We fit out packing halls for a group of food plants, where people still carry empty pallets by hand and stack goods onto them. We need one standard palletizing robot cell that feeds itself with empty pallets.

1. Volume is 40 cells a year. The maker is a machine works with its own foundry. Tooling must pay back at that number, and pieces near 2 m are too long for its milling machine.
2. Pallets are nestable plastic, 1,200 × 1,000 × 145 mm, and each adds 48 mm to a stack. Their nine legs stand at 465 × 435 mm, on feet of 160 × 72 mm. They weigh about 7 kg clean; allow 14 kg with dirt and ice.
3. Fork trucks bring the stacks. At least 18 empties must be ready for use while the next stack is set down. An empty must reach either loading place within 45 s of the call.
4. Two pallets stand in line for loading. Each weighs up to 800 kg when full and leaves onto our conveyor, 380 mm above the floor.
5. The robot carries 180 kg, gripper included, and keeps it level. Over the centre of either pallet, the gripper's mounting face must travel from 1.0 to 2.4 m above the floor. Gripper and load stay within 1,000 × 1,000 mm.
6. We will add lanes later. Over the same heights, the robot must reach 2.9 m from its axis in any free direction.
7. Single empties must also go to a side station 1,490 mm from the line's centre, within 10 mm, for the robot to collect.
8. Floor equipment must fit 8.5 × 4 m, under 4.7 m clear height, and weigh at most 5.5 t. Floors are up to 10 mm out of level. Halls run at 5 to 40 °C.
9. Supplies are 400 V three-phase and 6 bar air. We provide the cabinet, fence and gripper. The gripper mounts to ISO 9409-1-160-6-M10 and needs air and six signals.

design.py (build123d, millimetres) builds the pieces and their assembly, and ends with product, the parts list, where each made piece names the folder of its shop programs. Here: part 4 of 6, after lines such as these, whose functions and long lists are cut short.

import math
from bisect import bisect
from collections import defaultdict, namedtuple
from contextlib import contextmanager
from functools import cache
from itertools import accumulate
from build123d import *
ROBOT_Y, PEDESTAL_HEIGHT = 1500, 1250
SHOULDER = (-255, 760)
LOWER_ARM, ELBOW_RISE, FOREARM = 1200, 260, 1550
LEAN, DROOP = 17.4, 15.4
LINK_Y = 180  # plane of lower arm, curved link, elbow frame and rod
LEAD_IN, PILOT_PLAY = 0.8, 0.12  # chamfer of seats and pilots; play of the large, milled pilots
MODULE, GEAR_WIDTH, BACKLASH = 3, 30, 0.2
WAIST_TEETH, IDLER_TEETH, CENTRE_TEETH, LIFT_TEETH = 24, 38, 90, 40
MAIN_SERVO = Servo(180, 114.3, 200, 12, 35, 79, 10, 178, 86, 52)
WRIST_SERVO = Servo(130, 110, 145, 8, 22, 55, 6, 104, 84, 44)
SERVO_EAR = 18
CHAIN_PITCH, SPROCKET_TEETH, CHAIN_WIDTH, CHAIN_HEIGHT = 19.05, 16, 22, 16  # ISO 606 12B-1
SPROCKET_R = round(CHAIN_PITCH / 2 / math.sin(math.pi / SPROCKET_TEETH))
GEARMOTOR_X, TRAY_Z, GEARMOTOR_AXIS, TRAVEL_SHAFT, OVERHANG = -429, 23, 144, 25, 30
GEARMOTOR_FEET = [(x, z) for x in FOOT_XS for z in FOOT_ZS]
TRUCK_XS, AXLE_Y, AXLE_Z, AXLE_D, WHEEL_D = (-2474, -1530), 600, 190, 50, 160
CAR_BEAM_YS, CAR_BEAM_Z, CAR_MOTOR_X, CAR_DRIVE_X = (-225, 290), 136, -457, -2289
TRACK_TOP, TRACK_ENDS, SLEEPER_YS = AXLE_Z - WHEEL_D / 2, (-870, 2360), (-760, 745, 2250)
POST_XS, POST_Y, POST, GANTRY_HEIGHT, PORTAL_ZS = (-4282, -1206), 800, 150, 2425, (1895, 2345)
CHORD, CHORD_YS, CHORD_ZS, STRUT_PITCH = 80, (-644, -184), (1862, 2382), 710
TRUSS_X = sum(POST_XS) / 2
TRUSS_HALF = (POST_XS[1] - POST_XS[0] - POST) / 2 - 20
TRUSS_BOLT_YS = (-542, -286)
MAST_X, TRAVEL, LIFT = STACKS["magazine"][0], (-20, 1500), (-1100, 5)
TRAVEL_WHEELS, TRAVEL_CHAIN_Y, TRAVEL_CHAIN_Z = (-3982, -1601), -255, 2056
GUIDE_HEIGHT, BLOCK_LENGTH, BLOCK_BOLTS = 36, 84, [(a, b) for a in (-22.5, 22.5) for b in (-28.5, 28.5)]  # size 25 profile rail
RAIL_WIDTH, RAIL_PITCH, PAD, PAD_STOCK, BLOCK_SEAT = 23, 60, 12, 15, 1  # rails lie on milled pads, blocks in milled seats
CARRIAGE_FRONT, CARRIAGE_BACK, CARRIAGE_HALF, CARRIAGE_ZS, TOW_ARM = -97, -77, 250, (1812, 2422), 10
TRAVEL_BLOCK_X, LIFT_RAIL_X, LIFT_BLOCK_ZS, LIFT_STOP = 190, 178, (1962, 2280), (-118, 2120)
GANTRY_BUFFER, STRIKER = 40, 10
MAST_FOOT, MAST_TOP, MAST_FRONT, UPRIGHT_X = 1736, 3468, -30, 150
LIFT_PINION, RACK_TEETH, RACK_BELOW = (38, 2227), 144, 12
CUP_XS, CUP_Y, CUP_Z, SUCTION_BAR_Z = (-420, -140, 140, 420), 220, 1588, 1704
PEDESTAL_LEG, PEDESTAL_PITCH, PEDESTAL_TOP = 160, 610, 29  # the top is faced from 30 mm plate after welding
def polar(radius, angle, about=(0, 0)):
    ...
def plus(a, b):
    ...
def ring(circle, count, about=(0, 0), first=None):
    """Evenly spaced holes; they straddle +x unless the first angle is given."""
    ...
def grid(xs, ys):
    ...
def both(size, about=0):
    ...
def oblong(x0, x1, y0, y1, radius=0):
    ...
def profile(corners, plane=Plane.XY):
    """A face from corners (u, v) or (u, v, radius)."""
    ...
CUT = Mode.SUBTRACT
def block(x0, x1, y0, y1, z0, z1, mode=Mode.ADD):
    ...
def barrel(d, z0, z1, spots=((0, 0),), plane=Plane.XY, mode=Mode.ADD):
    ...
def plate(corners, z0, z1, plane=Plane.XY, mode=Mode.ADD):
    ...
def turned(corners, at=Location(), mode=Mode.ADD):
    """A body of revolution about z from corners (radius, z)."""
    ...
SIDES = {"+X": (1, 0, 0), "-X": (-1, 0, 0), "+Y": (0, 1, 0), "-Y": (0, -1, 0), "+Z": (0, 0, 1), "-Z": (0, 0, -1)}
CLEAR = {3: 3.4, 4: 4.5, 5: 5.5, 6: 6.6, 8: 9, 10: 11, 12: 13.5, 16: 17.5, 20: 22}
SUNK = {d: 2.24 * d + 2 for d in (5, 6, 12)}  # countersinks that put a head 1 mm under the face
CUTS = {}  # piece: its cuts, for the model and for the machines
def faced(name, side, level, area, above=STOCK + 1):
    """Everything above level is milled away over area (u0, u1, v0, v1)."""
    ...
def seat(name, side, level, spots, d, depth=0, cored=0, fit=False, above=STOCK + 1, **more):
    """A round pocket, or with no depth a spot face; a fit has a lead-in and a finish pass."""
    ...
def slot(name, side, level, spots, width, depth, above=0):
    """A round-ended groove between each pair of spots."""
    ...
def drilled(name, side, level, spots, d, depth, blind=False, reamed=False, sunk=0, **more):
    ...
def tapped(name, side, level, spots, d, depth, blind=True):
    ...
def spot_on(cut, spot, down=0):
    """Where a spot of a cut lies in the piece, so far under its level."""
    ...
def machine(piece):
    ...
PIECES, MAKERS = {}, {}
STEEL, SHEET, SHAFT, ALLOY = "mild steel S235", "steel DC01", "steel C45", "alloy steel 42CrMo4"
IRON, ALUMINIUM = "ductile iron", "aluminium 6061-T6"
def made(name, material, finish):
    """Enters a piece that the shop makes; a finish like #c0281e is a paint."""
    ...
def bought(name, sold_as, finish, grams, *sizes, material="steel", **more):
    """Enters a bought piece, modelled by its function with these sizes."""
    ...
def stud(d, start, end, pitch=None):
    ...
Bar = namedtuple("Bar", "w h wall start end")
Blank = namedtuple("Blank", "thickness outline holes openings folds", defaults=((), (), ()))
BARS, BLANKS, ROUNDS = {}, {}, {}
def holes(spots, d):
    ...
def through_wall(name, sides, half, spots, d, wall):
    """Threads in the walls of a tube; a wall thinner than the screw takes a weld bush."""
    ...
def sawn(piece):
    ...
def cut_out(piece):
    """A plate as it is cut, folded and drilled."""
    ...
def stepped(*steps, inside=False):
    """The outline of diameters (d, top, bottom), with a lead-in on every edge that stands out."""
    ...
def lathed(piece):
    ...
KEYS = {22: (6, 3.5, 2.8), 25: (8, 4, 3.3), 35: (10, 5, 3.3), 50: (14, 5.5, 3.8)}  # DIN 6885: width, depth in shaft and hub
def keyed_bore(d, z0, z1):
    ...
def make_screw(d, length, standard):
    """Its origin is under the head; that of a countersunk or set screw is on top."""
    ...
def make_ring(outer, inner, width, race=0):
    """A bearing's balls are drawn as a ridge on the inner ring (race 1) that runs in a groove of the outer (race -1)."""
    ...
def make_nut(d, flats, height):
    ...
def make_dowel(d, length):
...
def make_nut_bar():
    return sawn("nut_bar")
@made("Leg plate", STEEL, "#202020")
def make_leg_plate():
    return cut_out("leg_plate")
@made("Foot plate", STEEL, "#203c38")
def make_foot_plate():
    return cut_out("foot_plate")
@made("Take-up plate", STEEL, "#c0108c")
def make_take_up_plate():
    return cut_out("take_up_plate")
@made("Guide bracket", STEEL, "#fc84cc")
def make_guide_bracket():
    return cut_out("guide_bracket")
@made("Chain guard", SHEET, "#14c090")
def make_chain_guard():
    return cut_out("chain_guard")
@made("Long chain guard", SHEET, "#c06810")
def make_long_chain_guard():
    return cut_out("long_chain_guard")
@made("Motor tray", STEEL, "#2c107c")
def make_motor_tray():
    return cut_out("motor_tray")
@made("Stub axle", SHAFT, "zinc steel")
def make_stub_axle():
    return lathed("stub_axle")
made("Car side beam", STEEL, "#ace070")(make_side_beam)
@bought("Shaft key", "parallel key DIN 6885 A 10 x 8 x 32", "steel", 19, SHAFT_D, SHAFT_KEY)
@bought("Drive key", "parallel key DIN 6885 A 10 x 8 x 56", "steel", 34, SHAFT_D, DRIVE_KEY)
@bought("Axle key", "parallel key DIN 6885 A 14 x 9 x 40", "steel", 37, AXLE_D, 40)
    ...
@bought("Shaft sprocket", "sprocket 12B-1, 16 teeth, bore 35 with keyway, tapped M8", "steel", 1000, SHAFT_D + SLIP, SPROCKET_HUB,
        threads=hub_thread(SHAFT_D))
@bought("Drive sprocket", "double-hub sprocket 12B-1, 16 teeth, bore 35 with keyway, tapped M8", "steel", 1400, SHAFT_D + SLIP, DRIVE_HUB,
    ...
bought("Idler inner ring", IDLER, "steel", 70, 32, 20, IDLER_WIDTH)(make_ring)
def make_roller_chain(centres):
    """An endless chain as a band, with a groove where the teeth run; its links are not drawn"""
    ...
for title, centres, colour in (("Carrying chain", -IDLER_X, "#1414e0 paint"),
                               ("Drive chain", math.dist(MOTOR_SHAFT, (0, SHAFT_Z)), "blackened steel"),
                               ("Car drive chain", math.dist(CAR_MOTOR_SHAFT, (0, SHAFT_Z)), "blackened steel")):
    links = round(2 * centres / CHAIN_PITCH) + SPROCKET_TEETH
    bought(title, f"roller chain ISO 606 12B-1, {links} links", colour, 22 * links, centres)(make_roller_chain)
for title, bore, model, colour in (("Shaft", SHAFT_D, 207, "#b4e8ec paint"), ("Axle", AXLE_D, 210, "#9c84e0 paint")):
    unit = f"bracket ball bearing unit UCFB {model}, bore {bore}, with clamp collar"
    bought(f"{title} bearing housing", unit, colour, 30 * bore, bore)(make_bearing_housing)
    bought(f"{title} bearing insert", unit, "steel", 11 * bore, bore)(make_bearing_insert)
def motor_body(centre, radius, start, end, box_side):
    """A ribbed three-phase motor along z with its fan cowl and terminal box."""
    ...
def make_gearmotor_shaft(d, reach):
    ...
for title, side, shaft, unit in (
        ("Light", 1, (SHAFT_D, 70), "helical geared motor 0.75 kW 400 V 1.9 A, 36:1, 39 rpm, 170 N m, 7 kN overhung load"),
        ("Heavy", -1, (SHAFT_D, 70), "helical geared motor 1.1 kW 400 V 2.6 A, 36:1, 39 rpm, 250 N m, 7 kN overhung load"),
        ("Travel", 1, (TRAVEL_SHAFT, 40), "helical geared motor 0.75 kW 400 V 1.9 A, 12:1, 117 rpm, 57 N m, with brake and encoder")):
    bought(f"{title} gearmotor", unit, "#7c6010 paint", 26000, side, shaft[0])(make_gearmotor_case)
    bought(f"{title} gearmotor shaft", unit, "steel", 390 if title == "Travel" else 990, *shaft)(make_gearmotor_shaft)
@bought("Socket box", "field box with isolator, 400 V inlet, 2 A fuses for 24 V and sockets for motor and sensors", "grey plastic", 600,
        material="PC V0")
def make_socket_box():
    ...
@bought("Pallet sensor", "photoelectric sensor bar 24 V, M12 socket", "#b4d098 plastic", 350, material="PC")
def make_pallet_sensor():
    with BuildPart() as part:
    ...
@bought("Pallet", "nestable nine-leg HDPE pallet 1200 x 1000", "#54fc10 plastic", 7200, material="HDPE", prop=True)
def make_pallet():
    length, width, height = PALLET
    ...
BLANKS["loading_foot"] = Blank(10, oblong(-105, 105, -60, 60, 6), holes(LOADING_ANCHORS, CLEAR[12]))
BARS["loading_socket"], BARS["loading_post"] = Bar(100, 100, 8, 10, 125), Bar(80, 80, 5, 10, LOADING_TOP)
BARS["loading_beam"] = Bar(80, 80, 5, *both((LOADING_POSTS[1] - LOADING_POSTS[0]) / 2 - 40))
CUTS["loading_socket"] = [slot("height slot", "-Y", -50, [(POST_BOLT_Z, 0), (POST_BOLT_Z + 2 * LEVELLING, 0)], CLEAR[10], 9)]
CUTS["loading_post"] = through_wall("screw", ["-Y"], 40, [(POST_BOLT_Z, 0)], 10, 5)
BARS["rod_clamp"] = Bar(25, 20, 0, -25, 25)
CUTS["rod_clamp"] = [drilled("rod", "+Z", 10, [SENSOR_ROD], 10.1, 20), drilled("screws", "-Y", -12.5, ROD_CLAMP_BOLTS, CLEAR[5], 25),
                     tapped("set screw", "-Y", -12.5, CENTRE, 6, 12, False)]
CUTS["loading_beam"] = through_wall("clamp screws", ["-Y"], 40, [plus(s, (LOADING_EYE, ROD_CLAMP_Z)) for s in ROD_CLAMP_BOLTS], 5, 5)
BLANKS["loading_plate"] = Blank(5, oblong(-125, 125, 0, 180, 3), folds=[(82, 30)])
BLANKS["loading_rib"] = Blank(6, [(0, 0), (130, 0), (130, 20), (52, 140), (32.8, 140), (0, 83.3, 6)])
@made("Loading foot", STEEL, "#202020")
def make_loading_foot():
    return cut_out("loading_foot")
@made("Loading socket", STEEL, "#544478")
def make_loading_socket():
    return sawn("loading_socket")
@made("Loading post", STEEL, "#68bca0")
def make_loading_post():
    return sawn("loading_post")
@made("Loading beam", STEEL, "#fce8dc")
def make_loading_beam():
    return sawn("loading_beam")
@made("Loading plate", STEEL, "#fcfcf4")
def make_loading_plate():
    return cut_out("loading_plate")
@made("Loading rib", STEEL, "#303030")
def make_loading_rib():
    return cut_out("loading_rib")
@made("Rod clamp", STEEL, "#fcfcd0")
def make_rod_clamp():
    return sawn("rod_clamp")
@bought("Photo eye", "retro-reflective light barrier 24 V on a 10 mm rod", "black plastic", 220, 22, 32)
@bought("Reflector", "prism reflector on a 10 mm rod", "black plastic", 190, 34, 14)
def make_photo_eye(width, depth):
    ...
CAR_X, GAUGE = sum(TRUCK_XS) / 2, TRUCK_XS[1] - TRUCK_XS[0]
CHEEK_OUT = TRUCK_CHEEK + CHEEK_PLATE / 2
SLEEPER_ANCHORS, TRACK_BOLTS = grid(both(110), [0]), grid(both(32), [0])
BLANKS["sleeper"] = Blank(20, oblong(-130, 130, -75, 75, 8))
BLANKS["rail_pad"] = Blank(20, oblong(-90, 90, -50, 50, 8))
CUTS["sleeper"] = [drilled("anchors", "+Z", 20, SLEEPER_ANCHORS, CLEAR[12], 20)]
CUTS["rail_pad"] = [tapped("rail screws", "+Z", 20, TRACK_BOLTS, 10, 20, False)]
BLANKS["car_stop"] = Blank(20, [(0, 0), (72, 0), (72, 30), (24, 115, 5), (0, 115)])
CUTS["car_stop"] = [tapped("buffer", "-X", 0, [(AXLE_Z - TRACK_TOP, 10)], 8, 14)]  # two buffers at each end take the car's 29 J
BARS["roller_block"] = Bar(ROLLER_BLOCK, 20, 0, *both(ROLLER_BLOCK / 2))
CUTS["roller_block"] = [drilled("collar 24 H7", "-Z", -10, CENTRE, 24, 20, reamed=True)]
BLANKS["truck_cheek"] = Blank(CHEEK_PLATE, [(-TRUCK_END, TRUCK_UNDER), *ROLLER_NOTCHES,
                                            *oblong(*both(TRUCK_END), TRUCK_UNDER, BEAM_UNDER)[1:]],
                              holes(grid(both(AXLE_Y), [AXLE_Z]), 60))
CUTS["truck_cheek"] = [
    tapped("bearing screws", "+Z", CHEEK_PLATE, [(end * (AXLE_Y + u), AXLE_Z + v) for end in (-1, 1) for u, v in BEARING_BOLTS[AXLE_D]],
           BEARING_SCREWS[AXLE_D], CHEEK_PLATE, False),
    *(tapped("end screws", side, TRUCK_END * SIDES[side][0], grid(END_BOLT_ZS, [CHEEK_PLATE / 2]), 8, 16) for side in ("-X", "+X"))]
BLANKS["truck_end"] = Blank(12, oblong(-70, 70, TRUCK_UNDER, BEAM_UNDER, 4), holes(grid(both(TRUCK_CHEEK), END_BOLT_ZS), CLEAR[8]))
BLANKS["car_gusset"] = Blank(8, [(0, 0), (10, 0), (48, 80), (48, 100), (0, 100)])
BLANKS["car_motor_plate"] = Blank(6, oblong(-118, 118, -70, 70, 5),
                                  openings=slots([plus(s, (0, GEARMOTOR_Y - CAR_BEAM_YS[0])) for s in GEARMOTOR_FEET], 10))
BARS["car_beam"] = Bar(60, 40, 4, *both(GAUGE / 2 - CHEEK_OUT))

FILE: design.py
CUTS["car_beam"] = [*through_wall("torque arm", ["+Z"], 20, [(CAR_DRIVE_X + 35 - CAR_X, 0)], 10, 4),
                    *through_wall("clamp", ["-Z"], 20, CENTRE, 8, 4),
                    *through_wall("towing screws", ["-Z"], 20, grid(both(50), [0]), 6, 4),
                    *through_wall("earth screw", ["+Z"], 20, [(330, 0)], 6, 4)]
AXLE_KEYS = (-GAUGE / 2, GAUGE / 2, CAR_DRIVE_X + 35 - CAR_X)
for title, count in (("idle_axle", 2), ("drive_axle", 3)):
    BARS[title] = Bar(AXLE_D, 0, 0, *both(GAUGE / 2 + CHEEK_OUT + 60))
    CUTS[title] = [slot("keyways 14 N9", "+Z", AXLE_D / 2, [(end, 0) for x in AXLE_KEYS[:count] for end in both(13, x)],
                        *KEYS[AXLE_D][:2])]
WHEEL_BORE = AXLE_D - 0.07  # ground, and shrunk on the h6 axle

ROUNDS["car_wheel"] = (stepped((WHEEL_D, 28, -28)), stepped((WHEEL_BORE, 28, -28), inside=True))
for title, flare in (("near_car_guide", 30), ("far_car_guide", -30)):
    BLANKS[title] = Blank(6, oblong(-1343, 7, 460, 582, 4), folds=[(534, flare)])
GUIDE_PAD = 20  # the pads bring the car's guides to 4 off the pallet, whose legs then keep the whole width of each chain
BARS["guide_pad"] = Bar(GUIDE_PAD, 40, 0, *both(52))
CUTS["guide_pad"] = [tapped("bracket screws", "-Y", -GUIDE_PAD / 2, grid(both(36), [0]), 6, GUIDE_PAD, False)]
TRAY_ANCHORS = grid(both(105), both(420))
BLANKS["chain_tray"] = Blank(10, oblong(-128, 128, -520, 520, 6), holes(TRAY_ANCHORS, CLEAR[12]))
CUTS["chain_tray"] = [tapped("chain screws", "+Z", 10, grid(both(50), [460]), 6, 10, False),
                      tapped("clamp", "+Z", 10, [(0, 495)], 8, 10, False)]
# Three switches at each station, counted from it toward the track's end. The car creeps once its dog covers the first and halts at the
# second; both are covered only within 3 of the station, and only then may chains and gantry run. The third opens the stop circuit
CAR_SWITCH_X, CAR_DOG_Z, CAR_DOG, SOCKET_BOLT_Z = -2672, 200, 100, 65
CAR_SWITCHES = {"slow": 3 - CAR_DOG, "halt": CAR_DOG - 3, "limit": CAR_DOG + 31}
BARS["switch_socket"], BARS["switch_post"] = Bar(50, 50, 4, 10, 110), Bar(40, 40, 4, 10 + LEVELLING, 235)
BARS["switch_rail"] = Bar(40, 10, 0, CAR_SWITCHES["slow"] - 20, CAR_SWITCHES["limit"] + 20)
CUTS["switch_socket"] = [slot("height slot", "-Y", -25, grid(both(LEVELLING, SOCKET_BOLT_Z), [0]), CLEAR[10], 5)]
CUTS["switch_post"] = through_wall("height screw", ["-Y"], 20, [(SOCKET_BOLT_Z, 0)], 10, 4)
CUTS["switch_rail"] = [tapped("switches", "+Z", 5, grid(CAR_SWITCHES.values(), [0]), 18, 10, False)]
barrel_switch("Car switch", 32)  # its face stands 3.5 off the dog
BARS["car_dog"] = Bar(90, 50, 3, *both(CAR_DOG))


@made("Sleeper", STEEL, "#d00c98")
def make_sleeper():
    return cut_out("sleeper")


@made("Rail pad", STEEL, "#c81038")
def make_rail_pad():
    return cut_out("rail_pad")


@made("Car stop", STEEL, "#202020")
def make_car_stop():
    return cut_out("car_stop")


@made("Truck cheek", STEEL, "#d8d018")
def make_truck_cheek():
    return cut_out("truck_cheek")


@made("Roller block", STEEL, "#d8d018")
def make_roller_block():
    return sawn("roller_block")


@made("Truck end", STEEL, "#68bca0")
def make_truck_end():
    return cut_out("truck_end")


@made("Car gusset", STEEL, "#bcbc10")
def make_car_gusset():
    return cut_out("car_gusset")


@made("Car motor plate", STEEL, "#3c583c")
def make_car_motor_plate():
    return cut_out("car_motor_plate")


@made("Car beam", STEEL, "#e8f8dc")
def make_car_beam():
    return sawn("car_beam")


@made("Idle axle", SHAFT, "#f8f8a0")
def make_idle_axle():
    return sawn("idle_axle")


@made("Drive axle", SHAFT, "#f8f8a0")
def make_drive_axle():
    return sawn("drive_axle")


@made("Near car guide", STEEL, "#e09cfc")
def make_near_car_guide():
    return cut_out("near_car_guide")


@made("Far car guide", STEEL, "#e09cfc")
def make_far_car_guide():
    return cut_out("far_car_guide")


@made("Guide pad", STEEL, "#e09cfc")
def make_guide_pad():
    return sawn("guide_pad")


made("Bracket pad", STEEL, "#177a45")(make_guide_pad)


@made("Chain tray", STEEL, "#202020")
def make_chain_tray():
    return cut_out("chain_tray")


@made("Car dog", STEEL, "#303030")
def make_car_dog():
    return sawn("car_dog")


@made("Switch post", STEEL, "#40209c")
def make_switch_post():
    return sawn("switch_post")


@made("Switch socket", STEEL, "#8c7850")
def make_switch_socket():
    return sawn("switch_socket")


@made("Switch rail", STEEL, "#40209c")
def make_switch_rail():
    return sawn("switch_rail")


@made("Car wheel", SHAFT, "steel")
def make_car_wheel():
    with BuildPart() as part:
        add(lathed("car_wheel"))
        keyed_bore(WHEEL_BORE, -28, 28)
    return part.part


@bought("Track rail", "light rail 70 high in S235, cut and drilled", "blackened steel", 54400, material=STEEL)
def make_track_rail():
    half = [(44, 0), (44, 10), (6, 10, 6), (6, 48, 4), (18.8, 52), (18.8, 70, 4)]
    with BuildPart() as part:
        plate([*half, *((-c[0], *c[1:]) for c in reversed(half))], -TRACK_ENDS[1], -TRACK_ENDS[0], ACROSS)
        barrel(CLEAR[10], 0, 10, [plus(s, (0, y)) for y in SLEEPER_YS for s in TRACK_BOLTS], mode=CUT)
    return part.part


@bought("Side roller", "stud-type track roller KRE 52 with eccentric collar, M20 x 1.5", "blackened steel", 480,
        threads=[stud(20, (0, 0, -20), (0, 0, -41), 1.5)])
def make_side_roller():
    """Its outer ring turns on needles; it is drawn in one with the stud"""
    with BuildPart() as part:
        turned([(0, -41), (10, -41), (10, -18), (11.99, -18), (11.99, 0), (18, 0), (18, 0.8), (26, 0.8, 2), (26, 24.8, 2), (0, 24.8)])
    return part.part


bought("Roller nut", "thin nut ISO 8675 M20 x 1.5", "zinc steel", 36, 20, 30, 10, threads=nuts(CENTRE, 20, 0, 10, 1.5))(make_nut)
CAR_DRIVE = "shaft-mounted geared motor 0.55 kW 400 V 1.5 A, 29:1, 48 rpm, 100 N m, with brake and clamp collar"
# The gearmotor rides on its axle. Its torque arm floats between two rubber rings, which a sleeve lets the screw squeeze by 1 each
TORQUE_ARM, TORQUE_LUG, TORQUE_RING = AXLE_Y - CAR_BEAM_YS[1], 14, 12
TORQUE_SLEEVE = TORQUE_LUG + 2 * TORQUE_RING
bought("Torque ring", f"rubber buffer for a torque arm, 38 x 18 x {TORQUE_RING + 1}, 70 Shore A", "black rubber", 14, 38, 18, TORQUE_RING,
       material="rubber NBR")(make_ring)
bought("Torque sleeve", f"steel spacer sleeve 18 x 10.5 x {TORQUE_SLEEVE}", "zinc steel", 50, 18, 10.5, TORQUE_SLEEVE)(make_ring)


@bought("Car gearmotor", CAR_DRIVE, "#e80000 paint", 19000)
def make_car_gearmotor():
    """The hollow shaft lies on z; x points to the middle of the car and y down."""
    seat_y = AXLE_Z - CAR_BEAM_Z - 20 - TORQUE_RING
    with BuildPart() as part:
        plate(oblong(-60, 250, -60, 60, 50), 0, 70)
        motor_body((185, 0), 62, 70, 275, -1)
        block(230, TORQUE_ARM + 20, seat_y - TORQUE_LUG, seat_y, 15, 55)
        barrel(22, -seat_y, 0, [(TORQUE_ARM, 35)], ACROSS, CUT)
        barrel(70.06, 0, 70, mode=CUT)
    return part.part


@bought("Car gearmotor shaft", CAR_DRIVE, "#d05c90 paint", 1400)
def make_hollow_shaft():
    with BuildPart() as part:
        barrel(70, -24, 76)
        keyed_bore(AXLE_D, -24, 76)
    return part.part


def make_energy_chain(radius, fixed, moving, width, height, lug):
    """Bent about z toward +x; the fixed run lies on -y and ends in the bracket that lug draws."""
    outer, inner, pitch = radius + height / 2, radius - height / 2, 1.25 * height

    def band(r0, r1, past=0):
        return [(-fixed - past, -r1), (r1, -r1, r1), (r1, r1, r1), (-moving - past, r1), (-moving - past, r0), (r0, r0, r0),
                (r0, -r0, r0), (-fixed - past, -r0)]

    turns = round(math.pi * radius / pitch)
    joints = [*(Pos(-k * pitch, -radius) for k in range(1, int(fixed / pitch))),
              *(Pos(-k * pitch, radius) for k in range(1, int(moving / pitch))),
              *(Rot(0, 0, 180 * k / turns) * Pos(0, -radius) for k in range(turns + 1))]
    with BuildPart() as part:
        plate(band(inner, outer), *both(width / 2))
        plate(band(inner + 3, outer - 3, 1), *both(width / 2 - 6), mode=CUT)
        with Locations(joints):  # gaps between the cross bars, and the eyes of the links
            Box(pitch / 2, 2 * height, width - 12, mode=CUT)
            Cylinder(height / 4, width, mode=CUT)
        lug()
    return part.part


TOP_CHAIN, MAST_CHAIN, CAR_CHAIN = (103, 40, 2585, 76, 40), (99, 660, 1140, 60, 40), (40, 800, 58, 140, 24)
TOP_BEND, MAST_BEND, CAR_BEND = (-1575, CHORD_YS[1], 2551), (-325, 0, 2981), (CAR_X, 210, 62)


def top_chain_lug():
    block(-95, -40, -86, -80, -38, 38)
    barrel(CLEAR[6], 80, 86, grid([-80], both(28)), ACROSS, CUT)


def mast_chain_lug():
    block(-660, -600, -119, -79, CARRIAGE_BACK, -30)
    barrel(6, CARRIAGE_BACK, CARRIAGE_BACK + 16, grid(both(16, -630), [-99]), mode=CUT)


def car_chain_lug():
    block(-835, -800, -52, -46, -70, 70)
    barrel(CLEAR[6], 46, 52, grid([-820], both(50)), ACROSS, CUT)


for title, sizes, lug, colour, threads in (("Top", TOP_CHAIN, top_chain_lug, "#f0b8f0", []),
                                           ("Car", CAR_CHAIN, car_chain_lug, "#181818", []),
                                           ("Mast", MAST_CHAIN, mast_chain_lug, "#f0b8f0",
                                            nuts(grid(both(16, -630), [-99]), 6, CARRIAGE_BACK, CARRIAGE_BACK + 16))):
    bought(f"{title} energy chain", f"energy chain {sizes[3]} x {sizes[4]}, R {sizes[0]}, with its fixed bracket", colour + " plastic",
           round(1.1 * (sizes[1] + sizes[2] + 3 * sizes[0])), *sizes, lug, material="PA6-GF30", threads=threads)(make_energy_chain)


def make_towing_bracket(x0, x1, half, thickness, pitch, opening):
    """Its screws stand on the y axis; the spacer of a cable clamp passes through the opening."""
    with BuildPart() as part:
        plate(oblong(x0, x1, -half, half, 2), 0, thickness)
        barrel(CLEAR[6] if opening else 6, 0, min(thickness, 16), grid([0], both(pitch)), mode=CUT)
        if opening:
            barrel(opening, 0, thickness, mode=CUT)
    return part.part


for title, sizes, colour, threads in (("Top", (-10, 28, 19, 58.8, 12, 0), "#f0b8f0", nuts(grid([0], both(12)), 6, 0, 16)),
                                      ("Mast", (-14, 48, 22, 5.8, 15, 17), "#f0b8f0", []),
                                      ("Car", (-50, 16, 70, 1.8, 50, 17), "#181818", [])):
    bought(f"{title} towing bracket", f"towing bracket for the {title.lower()} energy chain", colour + " paint", 60, *sizes,
           threads=threads)(make_towing_bracket)

# ---------------------------------------------------------------- gantry
LEFT_ANCHORS, RIGHT_ANCHORS = grid((-410, 120), both(90)), grid((-120, 210), both(90))
BLANKS["left_foot"], BLANKS["right_foot"] = Blank(20, oblong(-446, 154, -120, 120, 10)), Blank(20, oblong(-152, 248, -120, 120, 10))
CUTS["left_foot"], CUTS["right_foot"] = ([drilled("anchors", "+Z", 20, spots, CLEAR[12], 20)]
                                         for spots in (LEFT_ANCHORS, RIGHT_ANCHORS))
CUTS["left_foot"].append(tapped("earth screw", "+Z", 20, [(-160, 60)], 8, 12))
BLANKS["left_gusset"] = Blank(12, [(0, 0), (0, 600), (-75, 600), (-300, 100), (-300, 0)])
BLANKS["right_gusset"] = Blank(12, [(0, 0), (168, 0), (168, 30), (16, 400), (0, 400)])
BARS["left_post"] = BARS["right_post"] = Bar(POST, POST, 6, 20, GANTRY_HEIGHT - 3)
CUTS["left_post"] = [drilled("drain", "-Y", -POST / 2, [(60, 0)], 25, 6)]  # the largest drill of the press
BLANKS["post_cap"] = Blank(3, oblong(*both(POST / 2 - 2), *both(POST / 2 - 2), 10))
BARS["portal_beam"] = Bar(POST, POST, 6, *both(POST_Y - POST / 2))
CUTS["portal_beam"] = through_wall("truss screws", ["-Y"], POST / 2, grid(TRUSS_BOLT_YS, both(40)), 12, 6)
BLANKS["truss_end"] = Blank(20, oblong(CHORD_YS[0] - 55, CHORD_YS[1] + 55, CHORD_ZS[0] - 46, CHORD_ZS[1] + CHORD / 2, 8),
                            openings=[oblong(CHORD_YS[0] + 70, CHORD_YS[1] - 70, PORTAL_ZS[0] + 90, PORTAL_ZS[1] - 90, 40)])
CUTS["truss_end"] = [drilled("screws", "+Z", 20, grid(TRUSS_BOLT_YS, [z + dz for z in PORTAL_ZS for dz in both(40)]), CLEAR[12], 20)]
OVERRUN = 28  # the travel rails go on past the buffers' stroke
TRAVEL_RAIL = [MAST_X + end + side * (TRAVEL_BLOCK_X + BLOCK_LENGTH / 2 + OVERRUN) for end, side in zip(TRAVEL, (-1, 1))]
LIFT_RAIL = (MAST_TOP - 28 * RAIL_PITCH, MAST_TOP)
TRAVEL_SWITCHES, GANTRY_BOX_X, LIFT_SWITCHES = (-3745, -3210, -1780), -3950, grid([226], (2060, 2183))
# Each buffer stands along its axis on a welded steel stop, and meets steel with its face
TRAVEL_STOPS = [MAST_X + end + side * (CARRIAGE_HALF + STRIKER + GANTRY_BUFFER) for end, side in zip(TRAVEL, (-1, 1))]
STOP_BLOCK, CHORD_FACE, CARRIAGE_Y = 25, CHORD_YS[1] + CHORD / 2, (CARRIAGE_FRONT + CARRIAGE_BACK) / 2
MAST_STOPS = [LIFT_STOP[1] - end + side * (STOP_BLOCK + GANTRY_BUFFER) for end, side in zip(LIFT, (1, -1))]
BARS["travel_stop"], BARS["lift_stop"] = Bar(50, 50, 0, CHORD_FACE, CHORD_FACE + 80), Bar(40, STOP_BLOCK, 0, 0, 44)
CUTS["travel_stop"] = [tapped("buffer", "+Z", 25, [(CARRIAGE_Y, 0)], 8, 12)]
CUTS["lift_stop"] = [tapped("buffers", "+Z", STOP_BLOCK / 2, [((MAST_FRONT - CARRIAGE_BACK) / 2, 0)], 8, STOP_BLOCK, False)]
BLANKS["striker"] = Blank(STRIKER, oblong(-20, 20, -20, 20, 3))


def rail_bolts(start, end, pitch=RAIL_PITCH):
    count = int((end - start - 40) / pitch)
    return [(start + end) / 2 + pitch * (k - count / 2) for k in range(count + 1)]

RACK_PITCH = math.pi * MODULE
RACK_ENDS = (-(RACK_BELOW + 0.5) * RACK_PITCH, (RACK_TEETH - RACK_BELOW - 0.5) * RACK_PITCH)
RACK_X, RACK_WIDTH, RACK_HEIGHT, RACK_BOLT_PITCH = LIFT_PINION[0] + MODULE * LIFT_TEETH / 2, 25, 30, 125
BARS["lift_rack"] = Bar(RACK_WIDTH, RACK_HEIGHT, 0, *RACK_ENDS)
CUTS["lift_rack"] = [drilled("screws", "-Y", -RACK_WIDTH / 2, grid(rail_bolts(*RACK_ENDS, RACK_BOLT_PITCH), [-5]), CLEAR[8], RACK_WIDTH)]
# Rails and rack lie on flat bars. Once the frame is welded and stress relieved these are milled in one plane, each with a ledge that sets
# its rail straight, and tapped.
PADS = {"travel_pad": (TRAVEL_RAIL, 2, RAIL_WIDTH, RAIL_PITCH, 0, 6), "lift_pad": (LIFT_RAIL, 2, RAIL_WIDTH, RAIL_PITCH, 0, 6),
        "rack_pad": (RACK_ENDS, 1, RACK_HEIGHT, RACK_BOLT_PITCH, -5, 8)}
for title, ((start, end), lengths, width, pitch, offset, thread) in PADS.items():
    ends = both(round((end - start) / lengths / 2))
    BARS[title] = Bar(30 if width == RAIL_WIDTH else 35, PAD_STOCK, 0, *ends)
    ledge = BARS[title].w / 2 - width
    CUTS[title] = [faced("seat", "+Z", PAD - PAD_STOCK / 2, (*ends, ledge, ledge + width + 1), PAD_STOCK - PAD + 1),
                   tapped("screws", "+Z", PAD - PAD_STOCK / 2, grid(rail_bolts(*ends, pitch), [ledge + width / 2 + offset]), thread,
                          PAD, False)]
for title, wall in (("front_chord", 5), ("lower_rail_chord", 6), ("upper_rail_chord", 6)):
    BARS[title] = Bar(CHORD, CHORD, wall, *both(TRUSS_HALF, TRUSS_X))
# The top chain's lower run glides in a low plastic channel on the chord. At the far end of the travel its bend stands 400 past the channel's
# end, less than the chain carries unsupported; the controller keeps the arm out of that room meanwhile.
TROUGH, TROUGH_WALL = (1018, 92, 13), 6  # length, width, height
TROUGH_XS = [TRUSS_X - TRUSS_HALF + (k + 0.5) * TROUGH[0] for k in range(3)]
CUTS["glide_trough"] = [drilled("screws", "+Z", TROUGH_WALL, grid((-450, -70, 310), [0]), CLEAR[5], TROUGH_WALL, sunk=SUNK[5])]
CUTS["upper_rail_chord"] = [*through_wall("switches", ["-Z"], CHORD / 2, grid(TRAVEL_SWITCHES, [24]), 8, 6),
                            *through_wall("box screws", ["-Y"], CHORD / 2, [plus(s, (GANTRY_BOX_X, 0)) for s in BOX_BOLTS], 6, 6),
                            *through_wall("trough screws", ["+Z"], CHORD / 2,
                                          [plus(s, (x, 0)) for x in TROUGH_XS for s in CUTS["glide_trough"][0].spots], 5, 6)]
BARS["strut"] = Bar(40, 40, 3, CHORD_ZS[0] + CHORD / 2, CHORD_ZS[1] - CHORD / 2)
BARS["truss_tie"] = Bar(40, 40, 3, CHORD_YS[0] + CHORD / 2, CHORD_YS[1] - CHORD / 2)
CUTS["truss_tie"] = through_wall("clamp", ["-Z"], 20, [(CHORD_YS[1] - 80, 0)], 8, 3)
TRAVEL_MOTOR_Y = TRAVEL_CHAIN_Y - OVERHANG
BLANKS["motor_shelf"] = Blank(10, oblong(-130, 130, CHORD_YS[0] - 10, CHORD_YS[1] + 10, 6))
CUTS["motor_shelf"] = [tapped("motor screws", "+Z", 10, [(x, TRAVEL_MOTOR_Y - z) for x, z in GEARMOTOR_FEET], 10, 10, False)]
IDLER_BOLTS = grid(both(28), both(58))
BLANKS["idler_plate"] = Blank(12, oblong(-60, 60, *BARS["strut"][3:]))
CUTS["idler_plate"] = [tapped("flange screws", "+Z", 12, [plus(s, (0, TRAVEL_CHAIN_Z)) for s in IDLER_BOLTS], 8, 12, False)]
BLANKS["idler_flange"] = Blank(12, oblong(-42, 42, -72, 72, 8), holes(IDLER_BOLTS, CLEAR[8]))
CUTS["idler_flange"] = [drilled("axle screw", "-Z", 0, CENTRE, CLEAR[12], 12, sunk=SUNK[12])]
TRAVEL_BLOCKS, LIFT_BLOCKS = grid(both(TRAVEL_BLOCK_X), CHORD_ZS), grid(both(LIFT_RAIL_X), LIFT_BLOCK_ZS)
LIFT_MOTOR_BOLTS, LIFT_MOTOR_PILOT = ring(236, 4), 130
# Each end of the travel chain lies in a yoke, with its long connecting pin through both. Two screws draw each yoke toward a lug on the
# anchor, and so tension the chain. The chain is drawn as a closed band, without those pins
ANCHOR_X, ANCHOR_Z, ANCHOR_BOLTS, UPPER_RUN = -165, 2075, (66, 0), TRAVEL_CHAIN_Z + SPROCKET_R
CHAIN_LUG_X, YOKE_X, YOKE_BOLTS = 62, 118, [(-20, 9), (20, -9)]
# The lift motor comes out of the plate with its pinion on.
BLANKS["carriage_plate"] = Blank(20, oblong(*both(CARRIAGE_HALF), *CARRIAGE_ZS, 6), [(*LIFT_PINION, LIFT_MOTOR_PILOT - 10)])
CUTS["carriage_plate"] = [
    *(faced("travel block seats", "+Z", 20 - BLOCK_SEAT, (*both(CARRIAGE_HALF), *both(41, z)), 2) for z in CHORD_ZS),
    seat("motor pilot", "+Z", 20, [LIFT_PINION], LIFT_MOTOR_PILOT + PILOT_PLAY / 2, 20.5, LIFT_MOTOR_PILOT - 14, fit=True, above=0),
    drilled("travel block screws", "-Z", 0, [plus(at, s) for at in TRAVEL_BLOCKS for s in BLOCK_BOLTS], CLEAR[8], 20),
    drilled("lift block screws", "+Z", 20, [plus(at, s[::-1]) for at in LIFT_BLOCKS for s in BLOCK_BOLTS], CLEAR[8], 20),
    drilled("anchor screws", "-Z", 0, grid([ANCHOR_X - x for x in ANCHOR_BOLTS], [ANCHOR_Z]), CLEAR[8], 20),
    tapped("motor screws", "+Z", 20, [plus(LIFT_PINION, s) for s in LIFT_MOTOR_BOLTS], 10, 20, False),
    tapped("clamp", "+Z", 20, [(-234, 2190)], 8, 12), seat("lift block seats", "-Z", 0, LIFT_BLOCKS, 112, BLOCK_SEAT, above=0),
    tapped("switches", "+Z", 20, LIFT_SWITCHES, 18, 20, False)]
SWITCH_PLATE = 3
BLANKS["switch_plate"] = Blank(SWITCH_PLATE, oblong(204, 248, 2022, 2222, 4), holes(LIFT_SWITCHES, 18.5))
BARS["chain_anchor"] = Bar(160, 20, 0, TRAVEL_CHAIN_Y - 34, CARRIAGE_FRONT)
CUTS["chain_anchor"] = [tapped("plate screws", "+X", CARRIAGE_FRONT, grid(ANCHOR_BOLTS, [0]), 8, 18)]
for title, under in (("chain_lug", ANCHOR_Z + 10 - UPPER_RUN), ("chain_yoke", -18)):
    half_outline = [(28, under), (28, 16, 3), (CHAIN_WIDTH / 2 + 0.2, 16), (CHAIN_WIDTH / 2 + 0.2, -CHAIN_HEIGHT / 2)]
    BLANKS[title] = Blank(12, [*half_outline, *((-x, *rest) for x, *rest in reversed(half_outline))])
CUTS["chain_lug"] = [tapped("tension screws", "+Z", 12, YOKE_BOLTS, 6, 12, False)]
CUTS["chain_yoke"] = [drilled("tension screws", "+Z", 12, YOKE_BOLTS, CLEAR[6], 12), drilled("connecting pin", "+X", 28, [(0, 6)], 5.8, 56)]
TOW_END, TOW_Z = TOP_BEND[0] - TOP_CHAIN[2] - MAST_X, TOP_BEND[2] - TOP_CHAIN[0] + 8  # bracket and cables pass over the trough's wall
TOW_BRACKET, TOW_CLAMPS = (TOW_END + 10, TOW_Z), [(-648, TOW_Z), (-540, 2360)]
MAST_CHAIN_BOLTS = grid([MAST_BEND[0] - MAST_CHAIN[0]], both(16, MAST_BEND[2] - 630))
BLANKS["tow_arm"] = Blank(TOW_ARM, [(-CARRIAGE_HALF, 2346), (-CARRIAGE_HALF, 2414), (TOW_END + 46, 2414, 6), (TOW_END + 46, 2480, 4),
                                    (TOW_END - 26, 2480, 4), (TOW_END - 26, 2428), (TOW_END, 2428), (TOW_END, 2346, 6), (-446, 2346, 4),
                                    (-446, 2285, 4), (-402, 2285, 4), (-402, 2346, 4)])
CUTS["tow_arm"] = [drilled("chain screws", "+Z", 10, MAST_CHAIN_BOLTS, CLEAR[6], 10),
                   drilled("towing screws", "-Z", 0, grid(TOW_BRACKET[:1], both(12, TOW_Z)), CLEAR[6], 10),
                   tapped("tow clamp", "+Z", 10, [(TOW_END - 12, TOW_Z)], 8, 10, False),
                   tapped("clamps", "-Z", 0, TOW_CLAMPS, 8, 10, False),
                   tapped("mast clamp", "-Z", 0, [(MAST_CHAIN_BOLTS[0][0], 2302)], 8, 10, False)]
BARS["cable_post"] = Bar(20, 50, 3, CARRIAGE_ZS[1], 2620)
STAND_TOP = TOP_BEND[2] + 80  # the stand carries the fixed end of the top chain
BLANKS["chain_stand"] = Blank(12, [(CHORD_YS[1] + y, *corner) for y, *corner in (
    (-96, 2350, 4), (-CHORD / 2, 2350), (-CHORD / 2, 2414), (-50, 2414, 3), (-50, STAND_TOP - 40, 10), (44, STAND_TOP - 40,
                                                                                                        4), (44, STAND_TOP),
    (-96, STAND_TOP, 20))])
CUTS["chain_stand"] = [tapped("chain screws", "+Y", STAND_TOP, grid(both(28, TOP_BEND[1]), [6]), 6, 14)]
BARS["left_upright"] = BARS["right_upright"] = Bar(60, 100, 6, MAST_FOOT, MAST_TOP)
MAST_CLAMP_Z = MAST_BEND[2] - MAST_CHAIN[2] - 18
CUTS["left_upright"] = [*through_wall("clamp", ["+Z"], 50, [(MAST_CLAMP_Z, 0)], 8, 6),
                        *through_wall("towing screws", ["+Z"], 50, grid([MAST_CLAMP_Z], both(15)), 6, 6)]
BARS["mast_rung"], BARS["foot_rung"] = (Bar(50, height, 4, *both(UPRIGHT_X - 50)) for height in (100, 80))
BLANKS["mast_dog"] = Blank(6, [(0, -24), (10, -24), (10, -8), (44, -8, 2), (44, 8, 2), (10, 8), (10, 24), (0, 24)])
BAR_BOLTS, EJECTOR_BOLTS = grid(both(180), both(CUP_Y)), grid([0], both(38))
BLANKS["mast_foot"] = Blank(12, oblong(-204, 204, -250, 250, 8), holes(BAR_BOLTS, CLEAR[8]))
CUTS["mast_foot"] = [tapped("ejector screws", "-Z", 0, EJECTOR_BOLTS, 6, 12, False)]
BARS["foot_rib"] = Bar(50, 50, 4, 30, 205)
PROBE_X = -210
BARS["suction_bar"] = Bar(40, 40, 0, -482, 482)
CUTS["suction_bar"] = [tapped("plate screws", "+Z", 20, grid(both(180), [0]), 8, 16),
                       tapped("cups and probe", "-Z", -20, grid((*CUP_XS, PROBE_X), [0]), 10, 18)]


@made("Left foot", STEEL, "#6478b4")
def make_left_foot():
    return cut_out("left_foot")


@made("Right foot", STEEL, "#8c10f0")
def make_right_foot():
    return cut_out("right_foot")


@made("Left gusset", STEEL, "#7c4468")
def make_left_gusset():
    return cut_out("left_gusset")


@made("Right gusset", STEEL, "#7c7c10")
def make_right_gusset():
    return cut_out("right_gusset")


@made("Left post", STEEL, "#fcfc94")
def make_left_post():
    return sawn("left_post")


@made("Right post", STEEL, "#7c7c40")
def make_right_post():
    return sawn("right_post")


@made("Post cap", STEEL, "#7c7c40")
def make_post_cap():
    return cut_out("post_cap")


@made("Portal beam", STEEL, "#bcbc68")
def make_portal_beam():
    return sawn("portal_beam")


@made("Truss end", STEEL, "#e884b4")
def make_truss_end():
    return cut_out("truss_end")


@made("Front chord", STEEL, "#bcfcfc")
def make_front_chord():
    return sawn("front_chord")


@made("Lower rail chord", STEEL, "#5c7c10")
def make_lower_rail_chord():
    return sawn("lower_rail_chord")


@made("Upper rail chord", STEEL, "#bcfcfc")
def make_upper_rail_chord():
    return sawn("upper_rail_chord")


@made("Strut", STEEL, "#1060f0")
def make_strut():
    return sawn("strut")


@made("Truss tie", STEEL, "#a0a098")
def make_truss_tie():
    return sawn("truss_tie")


@made("Motor shelf", STEEL, "#303030")
def make_motor_shelf():
    return cut_out("motor_shelf")


@made("Idler plate", STEEL, "#1010fc")
def make_idler_plate():
    return cut_out("idler_plate")


@made("Carriage plate", STEEL, "#c8e8b8")
def make_carriage_plate():
    return cut_out("carriage_plate")


@made("Chain anchor", STEEL, "#f07878")
def make_chain_anchor():
    return sawn("chain_anchor")


@made("Chain lug", STEEL, "#f07878")
def make_chain_lug():
    return cut_out("chain_lug")


@made("Chain yoke", STEEL, "#f8e070")
def make_chain_yoke():
    return cut_out("chain_yoke")


TRAVEL_CENTRES = TRAVEL_WHEELS[1] - TRAVEL_WHEELS[0]
TRAVEL_LINKS = round(2 * (TRAVEL_CENTRES - YOKE_X - 6) / CHAIN_PITCH) + SPROCKET_TEETH
bought("Travel chain", f"roller chain ISO 606 12B-1, {TRAVEL_LINKS} links, with two long connecting pins", "#5c90b0 paint",
       22 * TRAVEL_LINKS,
       TRAVEL_CENTRES)(make_roller_chain)


@made("Idler flange", STEEL, "#d49cf8")
def make_idler_flange():
    return cut_out("idler_flange")


@made("Switch plate", STEEL, "#c8e8b8")
def make_switch_plate():
    return cut_out("switch_plate")


@made("Striker", STEEL, "#c8e8b8")
def make_striker():
    return cut_out("striker")


@made("Travel stop", STEEL, "#5c7c10")
def make_travel_stop():
    return sawn("travel_stop")


@made("Lift stop", STEEL, "#fcc4fc")
def make_lift_stop():
    return sawn("lift_stop")

@made("Travel pad", STEEL, "#bcfcfc")
def make_travel_pad():
    return sawn("travel_pad")


@made("Lift pad", STEEL, "#303030")
def make_lift_pad():
    return sawn("lift_pad")


@made("Rack pad", STEEL, "#d4d470")
def make_rack_pad():
    return sawn("rack_pad")


@made("Glide trough", "HDPE", "black plastic")
def make_glide_trough():
    length, width, height = TROUGH
    with BuildPart() as part:
        block(*both(length / 2 - 1), *both(width / 2), 0, height)
        block(*both(length), *both(width / 2 - TROUGH_WALL), TROUGH_WALL, height, CUT)
        machine("glide_trough")
    return part.part


@made("Tow arm", STEEL, "#f010f0")
def make_tow_arm():
    return cut_out("tow_arm")


@made("Cable post", STEEL, "#38b010")
def make_cable_post():
    return sawn("cable_post")


@made("Chain stand", STEEL, "#8c98a4")
def make_chain_stand():
    return cut_out("chain_stand")


@made("Left upright", STEEL, "#fcc4fc")
def make_left_upright():
    return sawn("left_upright")


@made("Right upright", STEEL, "#d4d470")
def make_right_upright():
    return sawn("right_upright")


@made("Mast rung", STEEL, "#446078")
def make_mast_rung():
    return sawn("mast_rung")


@made("Foot rung", STEEL, "#303030")
def make_foot_rung():
    return sawn("foot_rung")


@made("Mast dog", STEEL, "#e08cf0")
def make_mast_dog():
    return cut_out("mast_dog")


@made("Mast foot", STEEL, "#303030")
def make_mast_foot():
    return cut_out("mast_foot")


@made("Foot rib", STEEL, "#e410fc")
def make_foot_rib():
    return sawn("foot_rib")


@made("Suction bar", ALUMINIUM, "#d01890")
def make_suction_bar():
    return sawn("suction_bar")


made("Lower front chord", STEEL, "#5c7c10")(make_front_chord)
made("Middle rung", STEEL, "#9810fc")(make_mast_rung)


@made("Lift pinion", ALLOY, "steel")
def make_lift_pinion():
    return hobbed("lift_pinion", LIFT_TEETH, (0, 50))


@made("Lift rack", SHAFT, "steel")
def make_lift_rack():
    """Teeth toward +z, with a gap on x = 0."""
    line, slope = 15 - MODULE, math.tan(math.radians(20))
    gap = [(side * ((RACK_PITCH / 2 + BACKLASH) / 2 + rise * slope), line + rise)
           for side, rise in ((-1, 4), (-1, -1.25 * MODULE), (1, -1.25 * MODULE), (1, 4))]
    cutter = Solid.extrude(profile(gap, ACROSS.offset(-RACK_WIDTH)), (0, -2 * RACK_WIDTH, 0))
    with BuildPart() as part:
        add(sawn("lift_rack"))
        add([Pos((k - RACK_BELOW) * RACK_PITCH, 0) * cutter for k in range(RACK_TEETH)], mode=CUT)
    return part.part


def make_profile_rail(start, end):
    with BuildPart() as part:
        half = [(11.5, 0), (11.5, 8), (8, 11), (8, 14), (11.5, 17), (11.5, 22)]
        plate([*half, *((-y, z) for y, z in reversed(half))], start, end, Plane.YZ)
        barrel(CLEAR[6], 0, 22, grid(rail_bolts(start, end), [0]), mode=CUT)
        barrel(11, 13, 22, grid(rail_bolts(start, end), [0]), mode=CUT)
    return part.part


def make_guide_block():
    with BuildPart() as part:
        half = [(11.54, 22.04), (11.54, 16.96), (8.04, 13.96), (8.04, 11.04), (11.54, 8.04), (11.54, 5.5), (24, 5.5), (24, 22),
                (35, 22), (35, GUIDE_HEIGHT)]
        plate([*half, *((-y, z) for y, z in reversed(half))], *both(BLOCK_LENGTH / 2), Plane.YZ)
        barrel(8, 22, GUIDE_HEIGHT, BLOCK_BOLTS, mode=CUT)
    return part.part


for title, ends in (("Travel", TRAVEL_RAIL), ("Lift", LIFT_RAIL)):
    unit = f"linear ball guide size 25, rail {ends[1] - ends[0]:g} long with flange blocks"
    bought(f"{title} rail", unit, "steel", round(3.2 * (ends[1] - ends[0])), *ends)(make_profile_rail)
    bought(f"{title} block", unit, "steel", 590, threads=nuts(BLOCK_BOLTS, 8, GUIDE_HEIGHT, 22))(make_guide_block)

LIFT_DRIVE = "flanged helical geared motor 1.5 kW 400 V 3.4 A, 22:1, 64 rpm, 200 N m, with brake and encoder"


@bought("Lift gearmotor", LIFT_DRIVE, "#14fcd8 paint", 32000)
def make_lift_gearmotor():
    with BuildPart() as part:
        motor_body((0, 0), 95, 150, 440, -1)
        plate(oblong(-100, 100, -100, 100, 14), 0, 14)
        barrel(160, 14, 150)
        barrel(LIFT_MOTOR_PILOT, -3.5, 0)
        barrel(CLEAR[10], 0, 14, LIFT_MOTOR_BOLTS, mode=CUT)
        barrel(35.06, -4, 61, mode=CUT)
    return part.part


bought("Lift gearmotor shaft", LIFT_DRIVE, "steel", 870, 35, 54)(make_gearmotor_shaft)


@bought("Proximity switch", "inductive proximity switch with a turnable head, 24 V, 40 mm, M8 stud", "#a8ecec plastic", 120,
        material="PBT-GF30", threads=[stud(8, (0, 0, 0), (0, 0, -10))])
def make_proximity_switch():
    with BuildPart() as part:
        barrel(8, -10, 0)
        plate(oblong(-20, 20, -35, 20, 3), 0, 26)
    return part.part


barrel_switch("Lift switch", 78)  # its face stands 4 mm off the dogs of the mast


@bought("Chain socket", "hybrid socket 400 V with signal and air modules", "#f010f0 plastic", 200, material="PA6-GF30 V0")
def make_chain_socket():
    with BuildPart() as part:
        block(-14, 14, -36, 36, 0, 4)
        plate([(-14, 4), (22, 4), (22, 36), (4, 36), (-14, 16)], -20, 20, ACROSS)
        barrel(CLEAR[6], 0, 4, grid([0], both(28)), mode=CUT)
    return part.part


@bought("Ejector", "vacuum ejector with 24 V valves, check valves, vacuum switch and eight ports", "black plastic", 1200,
        material="PA6-GF30")
def make_ejector():
    with BuildPart() as part:
        plate(oblong(-12, 12, -48, 48, 4), 0, 6)
        plate(oblong(-100, 100, -26, 26, 4), 0, 40)
        barrel(CLEAR[6], 0, 6, EJECTOR_BOLTS, mode=CUT)
    return part.part


CUP_REACH = SUCTION_BAR_Z - 20 - CUP_Z


@bought("Suction cup", "NBR suction cup 90 on a sprung stem, M10", "#402c44 plastic", 380, threads=[stud(10, (0, 0, 0), (0, 0, -16))])
def make_suction_cup():
    with BuildPart() as part:
        turned([(0, -16), (5, -16), (5, 0), (32, 0), (32, 12), (13, 16), (13, 48), (20, 52), (20, 64), (38, 74), (45, CUP_REACH),
                (42, CUP_REACH), (34, 80), (0, 76)])
        barrel(4, 4, 80, mode=CUT)
        barrel(4, -33, 0, [(0, 6)], ACROSS, CUT)
    return part.part


@bought("Stack probe", "sprung feeler with proximity switch 24 V, M10", "#c88ce0 plastic", 260,
        threads=[stud(10, (0, 0, 0), (0, 0, -16))])
def make_stack_probe():
    with BuildPart() as part:
        turned([(0, -16), (5, -16), (5, 0), (20, 0), (20, 22), (5, 22), (5, CUP_REACH - 8), (22, CUP_REACH - 8), (22, CUP_REACH),
                (0, CUP_REACH)])
    return part.part


# ---------------------------------------------------------------- placing, in the order of assembly
RIGHT, LEFT, FAR, NEAR, UP, DOWN = SIDES.values()
PLACES, BODIES, WHERE = defaultdict(list), defaultdict(list), {}
STEPS, JOINS, JOINTS, LOOPS, COUPLES, FOLLOWERS, STOPS, DRIVES, MOUNTED = [[]], [], [], [], [], [], [], [], []
ELECTRICS, EARTHS = {}, {}  # the copies that cables go to
GROUND = "ground"
FLIP = Rot(180, 0, 0)


def frame(origin, z=UP, x=RIGHT):
    return Plane(origin, x_dir=x, z_dir=z).location


def facing(x, y, z=0, angle=0):
    """For what is drawn as seen from the side."""
    return frame((x, y, z), NEAR) * Rot(0, 0, angle)


def upright(x, y, z=0):
    return frame((x, y, z), LEFT, UP)


def across(x, y, z):
    return frame((x, y, z), UP, FAR)


def edge_on(x, y=0, z=0):
    return frame((x, y, z), RIGHT, FAR)


def point(place, at=(0, 0, 0)):
    return [round(v, 3) for v in (place * Pos(at)).position]


def way(place, along=UP):
    return [round(v, 6) + 0 for v in (place * Pos(along)).position - place.position]


def enter(piece, place, body):
    PLACES[piece].append(place)
    name = f"{piece}-{len(PLACES[piece])}"
    WHERE[name] = place
    BODIES[body].append(name)
    return name


def step(names, source=None, travel=100, **more):
    STEPS[-1].append({"put": list(names), **({"from": list(source), "travel": travel} if source else {}), **more})
    return names


def put_all(piece, places, body=GROUND, source=UP, travel=100, **more):
    return step([enter(piece, place, body) for place in places], source, travel, **more)

def put(piece, place, body=GROUND, source=UP, travel=100):
    """One copy; if it has weld bushes, it gets them on the bench."""
    bushed = [cut for cut in CUTS.get(PIECES[piece].get("folder"), []) if "bush" in cut.more]
    if not bushed:
        return put_all(piece, [place], body, source, travel)[0]
    with aside(f"{piece.lower()} {len(PLACES[piece]) + 1}", source, travel):
        copy = put_all(piece, [place], body, None)[0]
        for cut in bushed:
            mouths = over(copy, cut.name)
            join("weld", copy, *put_all(f"Weld bush M{cut.more['bush']}", [mouth * FLIP for mouth in mouths], body, way(mouths[0]), 20))
    return copy


def join(kind, copy, *others):
    JOINS.extend([copy, other, kind] for other in others)
    return copy


def weld(piece, place, *onto, body=GROUND, source=UP, travel=100):
    """MAG fillet welds. Frames are welded and painted in the shop, though the order builds most of them in place"""
    return join("weld", put(piece, place, body, source, travel), *onto)


@contextmanager
def aside(name, source=None, travel=100, **more):
    """What is put inside this block is built on the bench, and then comes as one."""
    STEPS.append([])
    yield
    steps = STEPS.pop()
    STEPS[-1].append({"group": name, "steps": steps})
    step(["@" + name], source, travel, **more)


def screw(d, length, places, body=GROUND, standard="ISO4762", **more):
    """Class 12.9 on the arm, 8.8 elsewhere; each goes in with medium thread locker."""
    piece = {"ISO4762": "Screw", "ISO10642": "Countersunk screw", "ISO4026": "Set screw"}[standard] + f" M{d}x{length}"
    PIECES[piece], MAKERS[piece] = {"bought": f"{standard} M{d}x{length}"}, lambda: make_screw(d, length, standard)
    return put_all(piece, places, body, way(places[0]), length + 2, **more)


def screw_on_washer(d, length, places, body=GROUND):
    put_all(f"Heavy washer M{d}", places, body, way(places[0]), 10)
    return screw(d, length, [place * Pos(0, 0, WASHER) for place in places], body)


def locked_screw(d, length, mouth, proud, body):
    """An adjusting screw whose head stands so far off the mouth of its thread, where its lock nut lies."""
    piece = f"Lock nut M{d}"
    PIECES[piece], MAKERS[piece] = {"bought": f"ISO4035 M{d}"}, lambda: make_nut(d, *LOCK_NUTS[d])
    put(piece, mouth, body, way(mouth), 10)
    screw(d, length, [mouth * Pos(0, 0, proud)], body)


def dowel(d, length, holder, body=GROUND, diamond=None):
    """Pins pressed into the dowel holes of a copy; half of each stands out. With diamond, the angle from the first hole to the round
    pin or pilot that centres the joint, that hole takes a diamond pin, which only clocks it."""
    mouths = over(holder, "dowels", -length / 2)
    if diamond is not None:
        piece, mouth = f"Diamond pin {d}x{length}", mouths.pop(0) * Rot(0, 0, diamond)
        bought(piece, f"diamond locating pin {d} x {length}, hardened, shank m6, head {d - DIAMOND_PLAY:g} over {DIAMOND_LAND} mm lands",
               "steel", round(d * d * length / 200), d, length)(make_diamond_pin)
        join("press", put(piece, mouth, body, way(mouth), length), holder)
    if mouths:
        piece = f"Dowel {d}x{length}"
        PIECES[piece], MAKERS[piece] = {"bought": f"ISO2338 {d}x{length}"}, lambda: make_dowel(d, length)
        for pin in put_all(piece, mouths, body, way(mouths[0]), length):
            join("press", pin, holder)


def over(copy, name, lift=0, side=None):
    """Places over the holes of that name in a copy, z pointing out."""
    cuts = CUTS[PIECES[copy.rpartition("-")[0]]["folder"]]
    return [WHERE[copy] * frame(spot_on(cut, spot, -lift), SIDES[cut.side], FAR if cut.side[1] == "X" else RIGHT)
            for cut in cuts if cut.name == name and side in (None, cut.side) for spot in cut.spots]


def pattern(place, spots, z=0, flip=False):
    return [place * Pos(*spot, z) * Rot(180 * flip, 0, 0) for spot in spots]


def anchor(foot, spots, grip):
    x, y, z = point(WHERE[foot])
    MOUNTED.extend([foot] * (z == 0))
    for rod in put_all(ANCHORS[grip][0], pattern(Pos(x, y), spots, grip), travel=grip + 2):
        join("glue", rod, foot)  # the rod is glued into the floor, not to the foot, which its nut clamps down


def earth(place, d, length, body=GROUND):
    put(f"Earth lock washer M{d}", place, body, way(place), 10)
    return screw(d, length, [place * Pos(0, 0, 0.8)], body)[0]


def grease_plugs(copy, body):
    places = over(copy, "grease plugs", -2)
    put_all("Grease plug", places, body, way(places[0]), 16)


def set_screw(hub, shaft_d, body):
    """In a sprocket's hub, a quarter turn from the key."""
    length = 12 if shaft_d > TRAVEL_SHAFT else 16
    screw(8, length, [WHERE[hub] * frame((0, shaft_d / 2 + length, SET_SCREW_Z), FAR)], body, "ISO4026")


def hinge(name, on, moves, place, span=None, **more):
    JOINTS.append({"name": name, "type": "hinge", "on": on, "moves": moves, "at": point(place), "axis": way(place),
                   **({"range": span} if span else {}), **more})


def slide(name, on, moves, at, axis, span, **more):
    JOINTS.append({"name": name, "type": "slide", "on": on, "moves": moves, "at": list(at), "axis": list(axis), "range": list(span),
                   **more})


def couple(follows, drive, between, **how):
    COUPLES.append({"follows": follows, "drive": drive, "between": between, **how})


def drive(joint, by, rated, peak, speed, brake=True):
    DRIVES.append({"joint": joint, "by": by[:2], "rated": rated, "peak": peak, "speed": speed, "brake": brake})


# ---------------------------------------------------------------- pedestal and arm
ROBOT = Pos(0, ROBOT_Y, PEDESTAL_HEIGHT)
ARM_TOP = polar(LOWER_ARM, 90 - LEAN, SHOULDER)
ELBOW = plus(ARM_TOP, (0, ELBOW_RISE))
WRIST = polar(-FOREARM, DROOP, ELBOW)


def side_on(spot, y=LINK_Y, angle=0):
    return ROBOT * facing(spot[0], y, spot[1], angle)


def build_pedestal():
    floor, legs, half = put("Floor plate", Pos(0, ROBOT_Y), source=None), {}, PEDESTAL_PITCH / 2
    feet = [weld("Pedestal foot", Pos(x, ROBOT_Y + y, 10), floor) for x, y in PEDESTAL_LEGS]
    for (x, y), foot in zip(PEDESTAL_LEGS, feet):
        legs[x, y] = weld("Pedestal leg", upright(x, ROBOT_Y + y), foot)
        for turn in (0, 180):
            weld("Pedestal gusset", Pos(x, ROBOT_Y + y, 40) * Rot(0, 0, turn) * facing(PEDESTAL_LEG / 2, 6), foot, legs[x, y])
    for piece, z in (("Pedestal brace", 465), ("Pedestal beam", PEDESTAL_HEIGHT - 108)):
        for s in both(half):
            weld(piece, Pos(0, ROBOT_Y + s, z), legs[-half, s], legs[half, s], travel=900)
            weld(piece, across(s, ROBOT_Y, z), legs[s, -half], legs[s, half], travel=900)
    top = weld("Pedestal top", ROBOT * Pos(0, 0, -PEDESTAL_TOP), *legs.values())
    MOUNTED.append(floor)
    for foot in feet:
        anchor(foot, PEDESTAL_ANCHORS, 40)
    EARTHS["Pedestal"] = earth(over(floor, "earth screw")[0], 8, 10)
    return top


def reducer(title, place, case_body, carrier_body, source, turns=(0, 0)):
    return step([enter(f"{title} reducer {part}", place * Rot(0, 0, turn), body)
                 for part, turn, body in zip(("case", "carrier"), turns, (case_body, carrier_body))], source, 300)


def servo(joint, place, body, gear_place=None, size="Main", key=Location()):
    """A servo, which comes and goes with its reducer's input gear screwed on; its rotor is a body of its own.
    The joint faces of all gear rooms get liquid gasket."""
    sizes, rotor = MAIN_SERVO if size == "Main" else WRIST_SERVO, f"{joint} rotor"
    length, gear = 35 if size == "Main" else 30, None
    with aside(f"{joint} servo", way(place), 340):
        parts = step([enter(f"{size} servo stator", place, body), enter(f"{size} servo rotor", place * key, rotor),
                      enter(f"{size} servo brake", place * Pos(0, 0, sizes.length - 38), body),
                      enter(f"{size} servo encoder", place * Pos(0, 0, sizes.length), body)])
        if gear_place:
            gear = put(f"{joint.title()} reducer input", gear_place, rotor, way(place, DOWN))
            screw(sizes.screw, length, [place * FLIP * Pos(0, 0, sizes.reach + INPUT_WEB)], rotor)
    screw(sizes.screw, length, pattern(place, ring(sizes.circle, 4), SERVO_EAR), body)
    hinge(rotor, body, rotor, place * Pos(0, 0, 10))
    return parts, gear
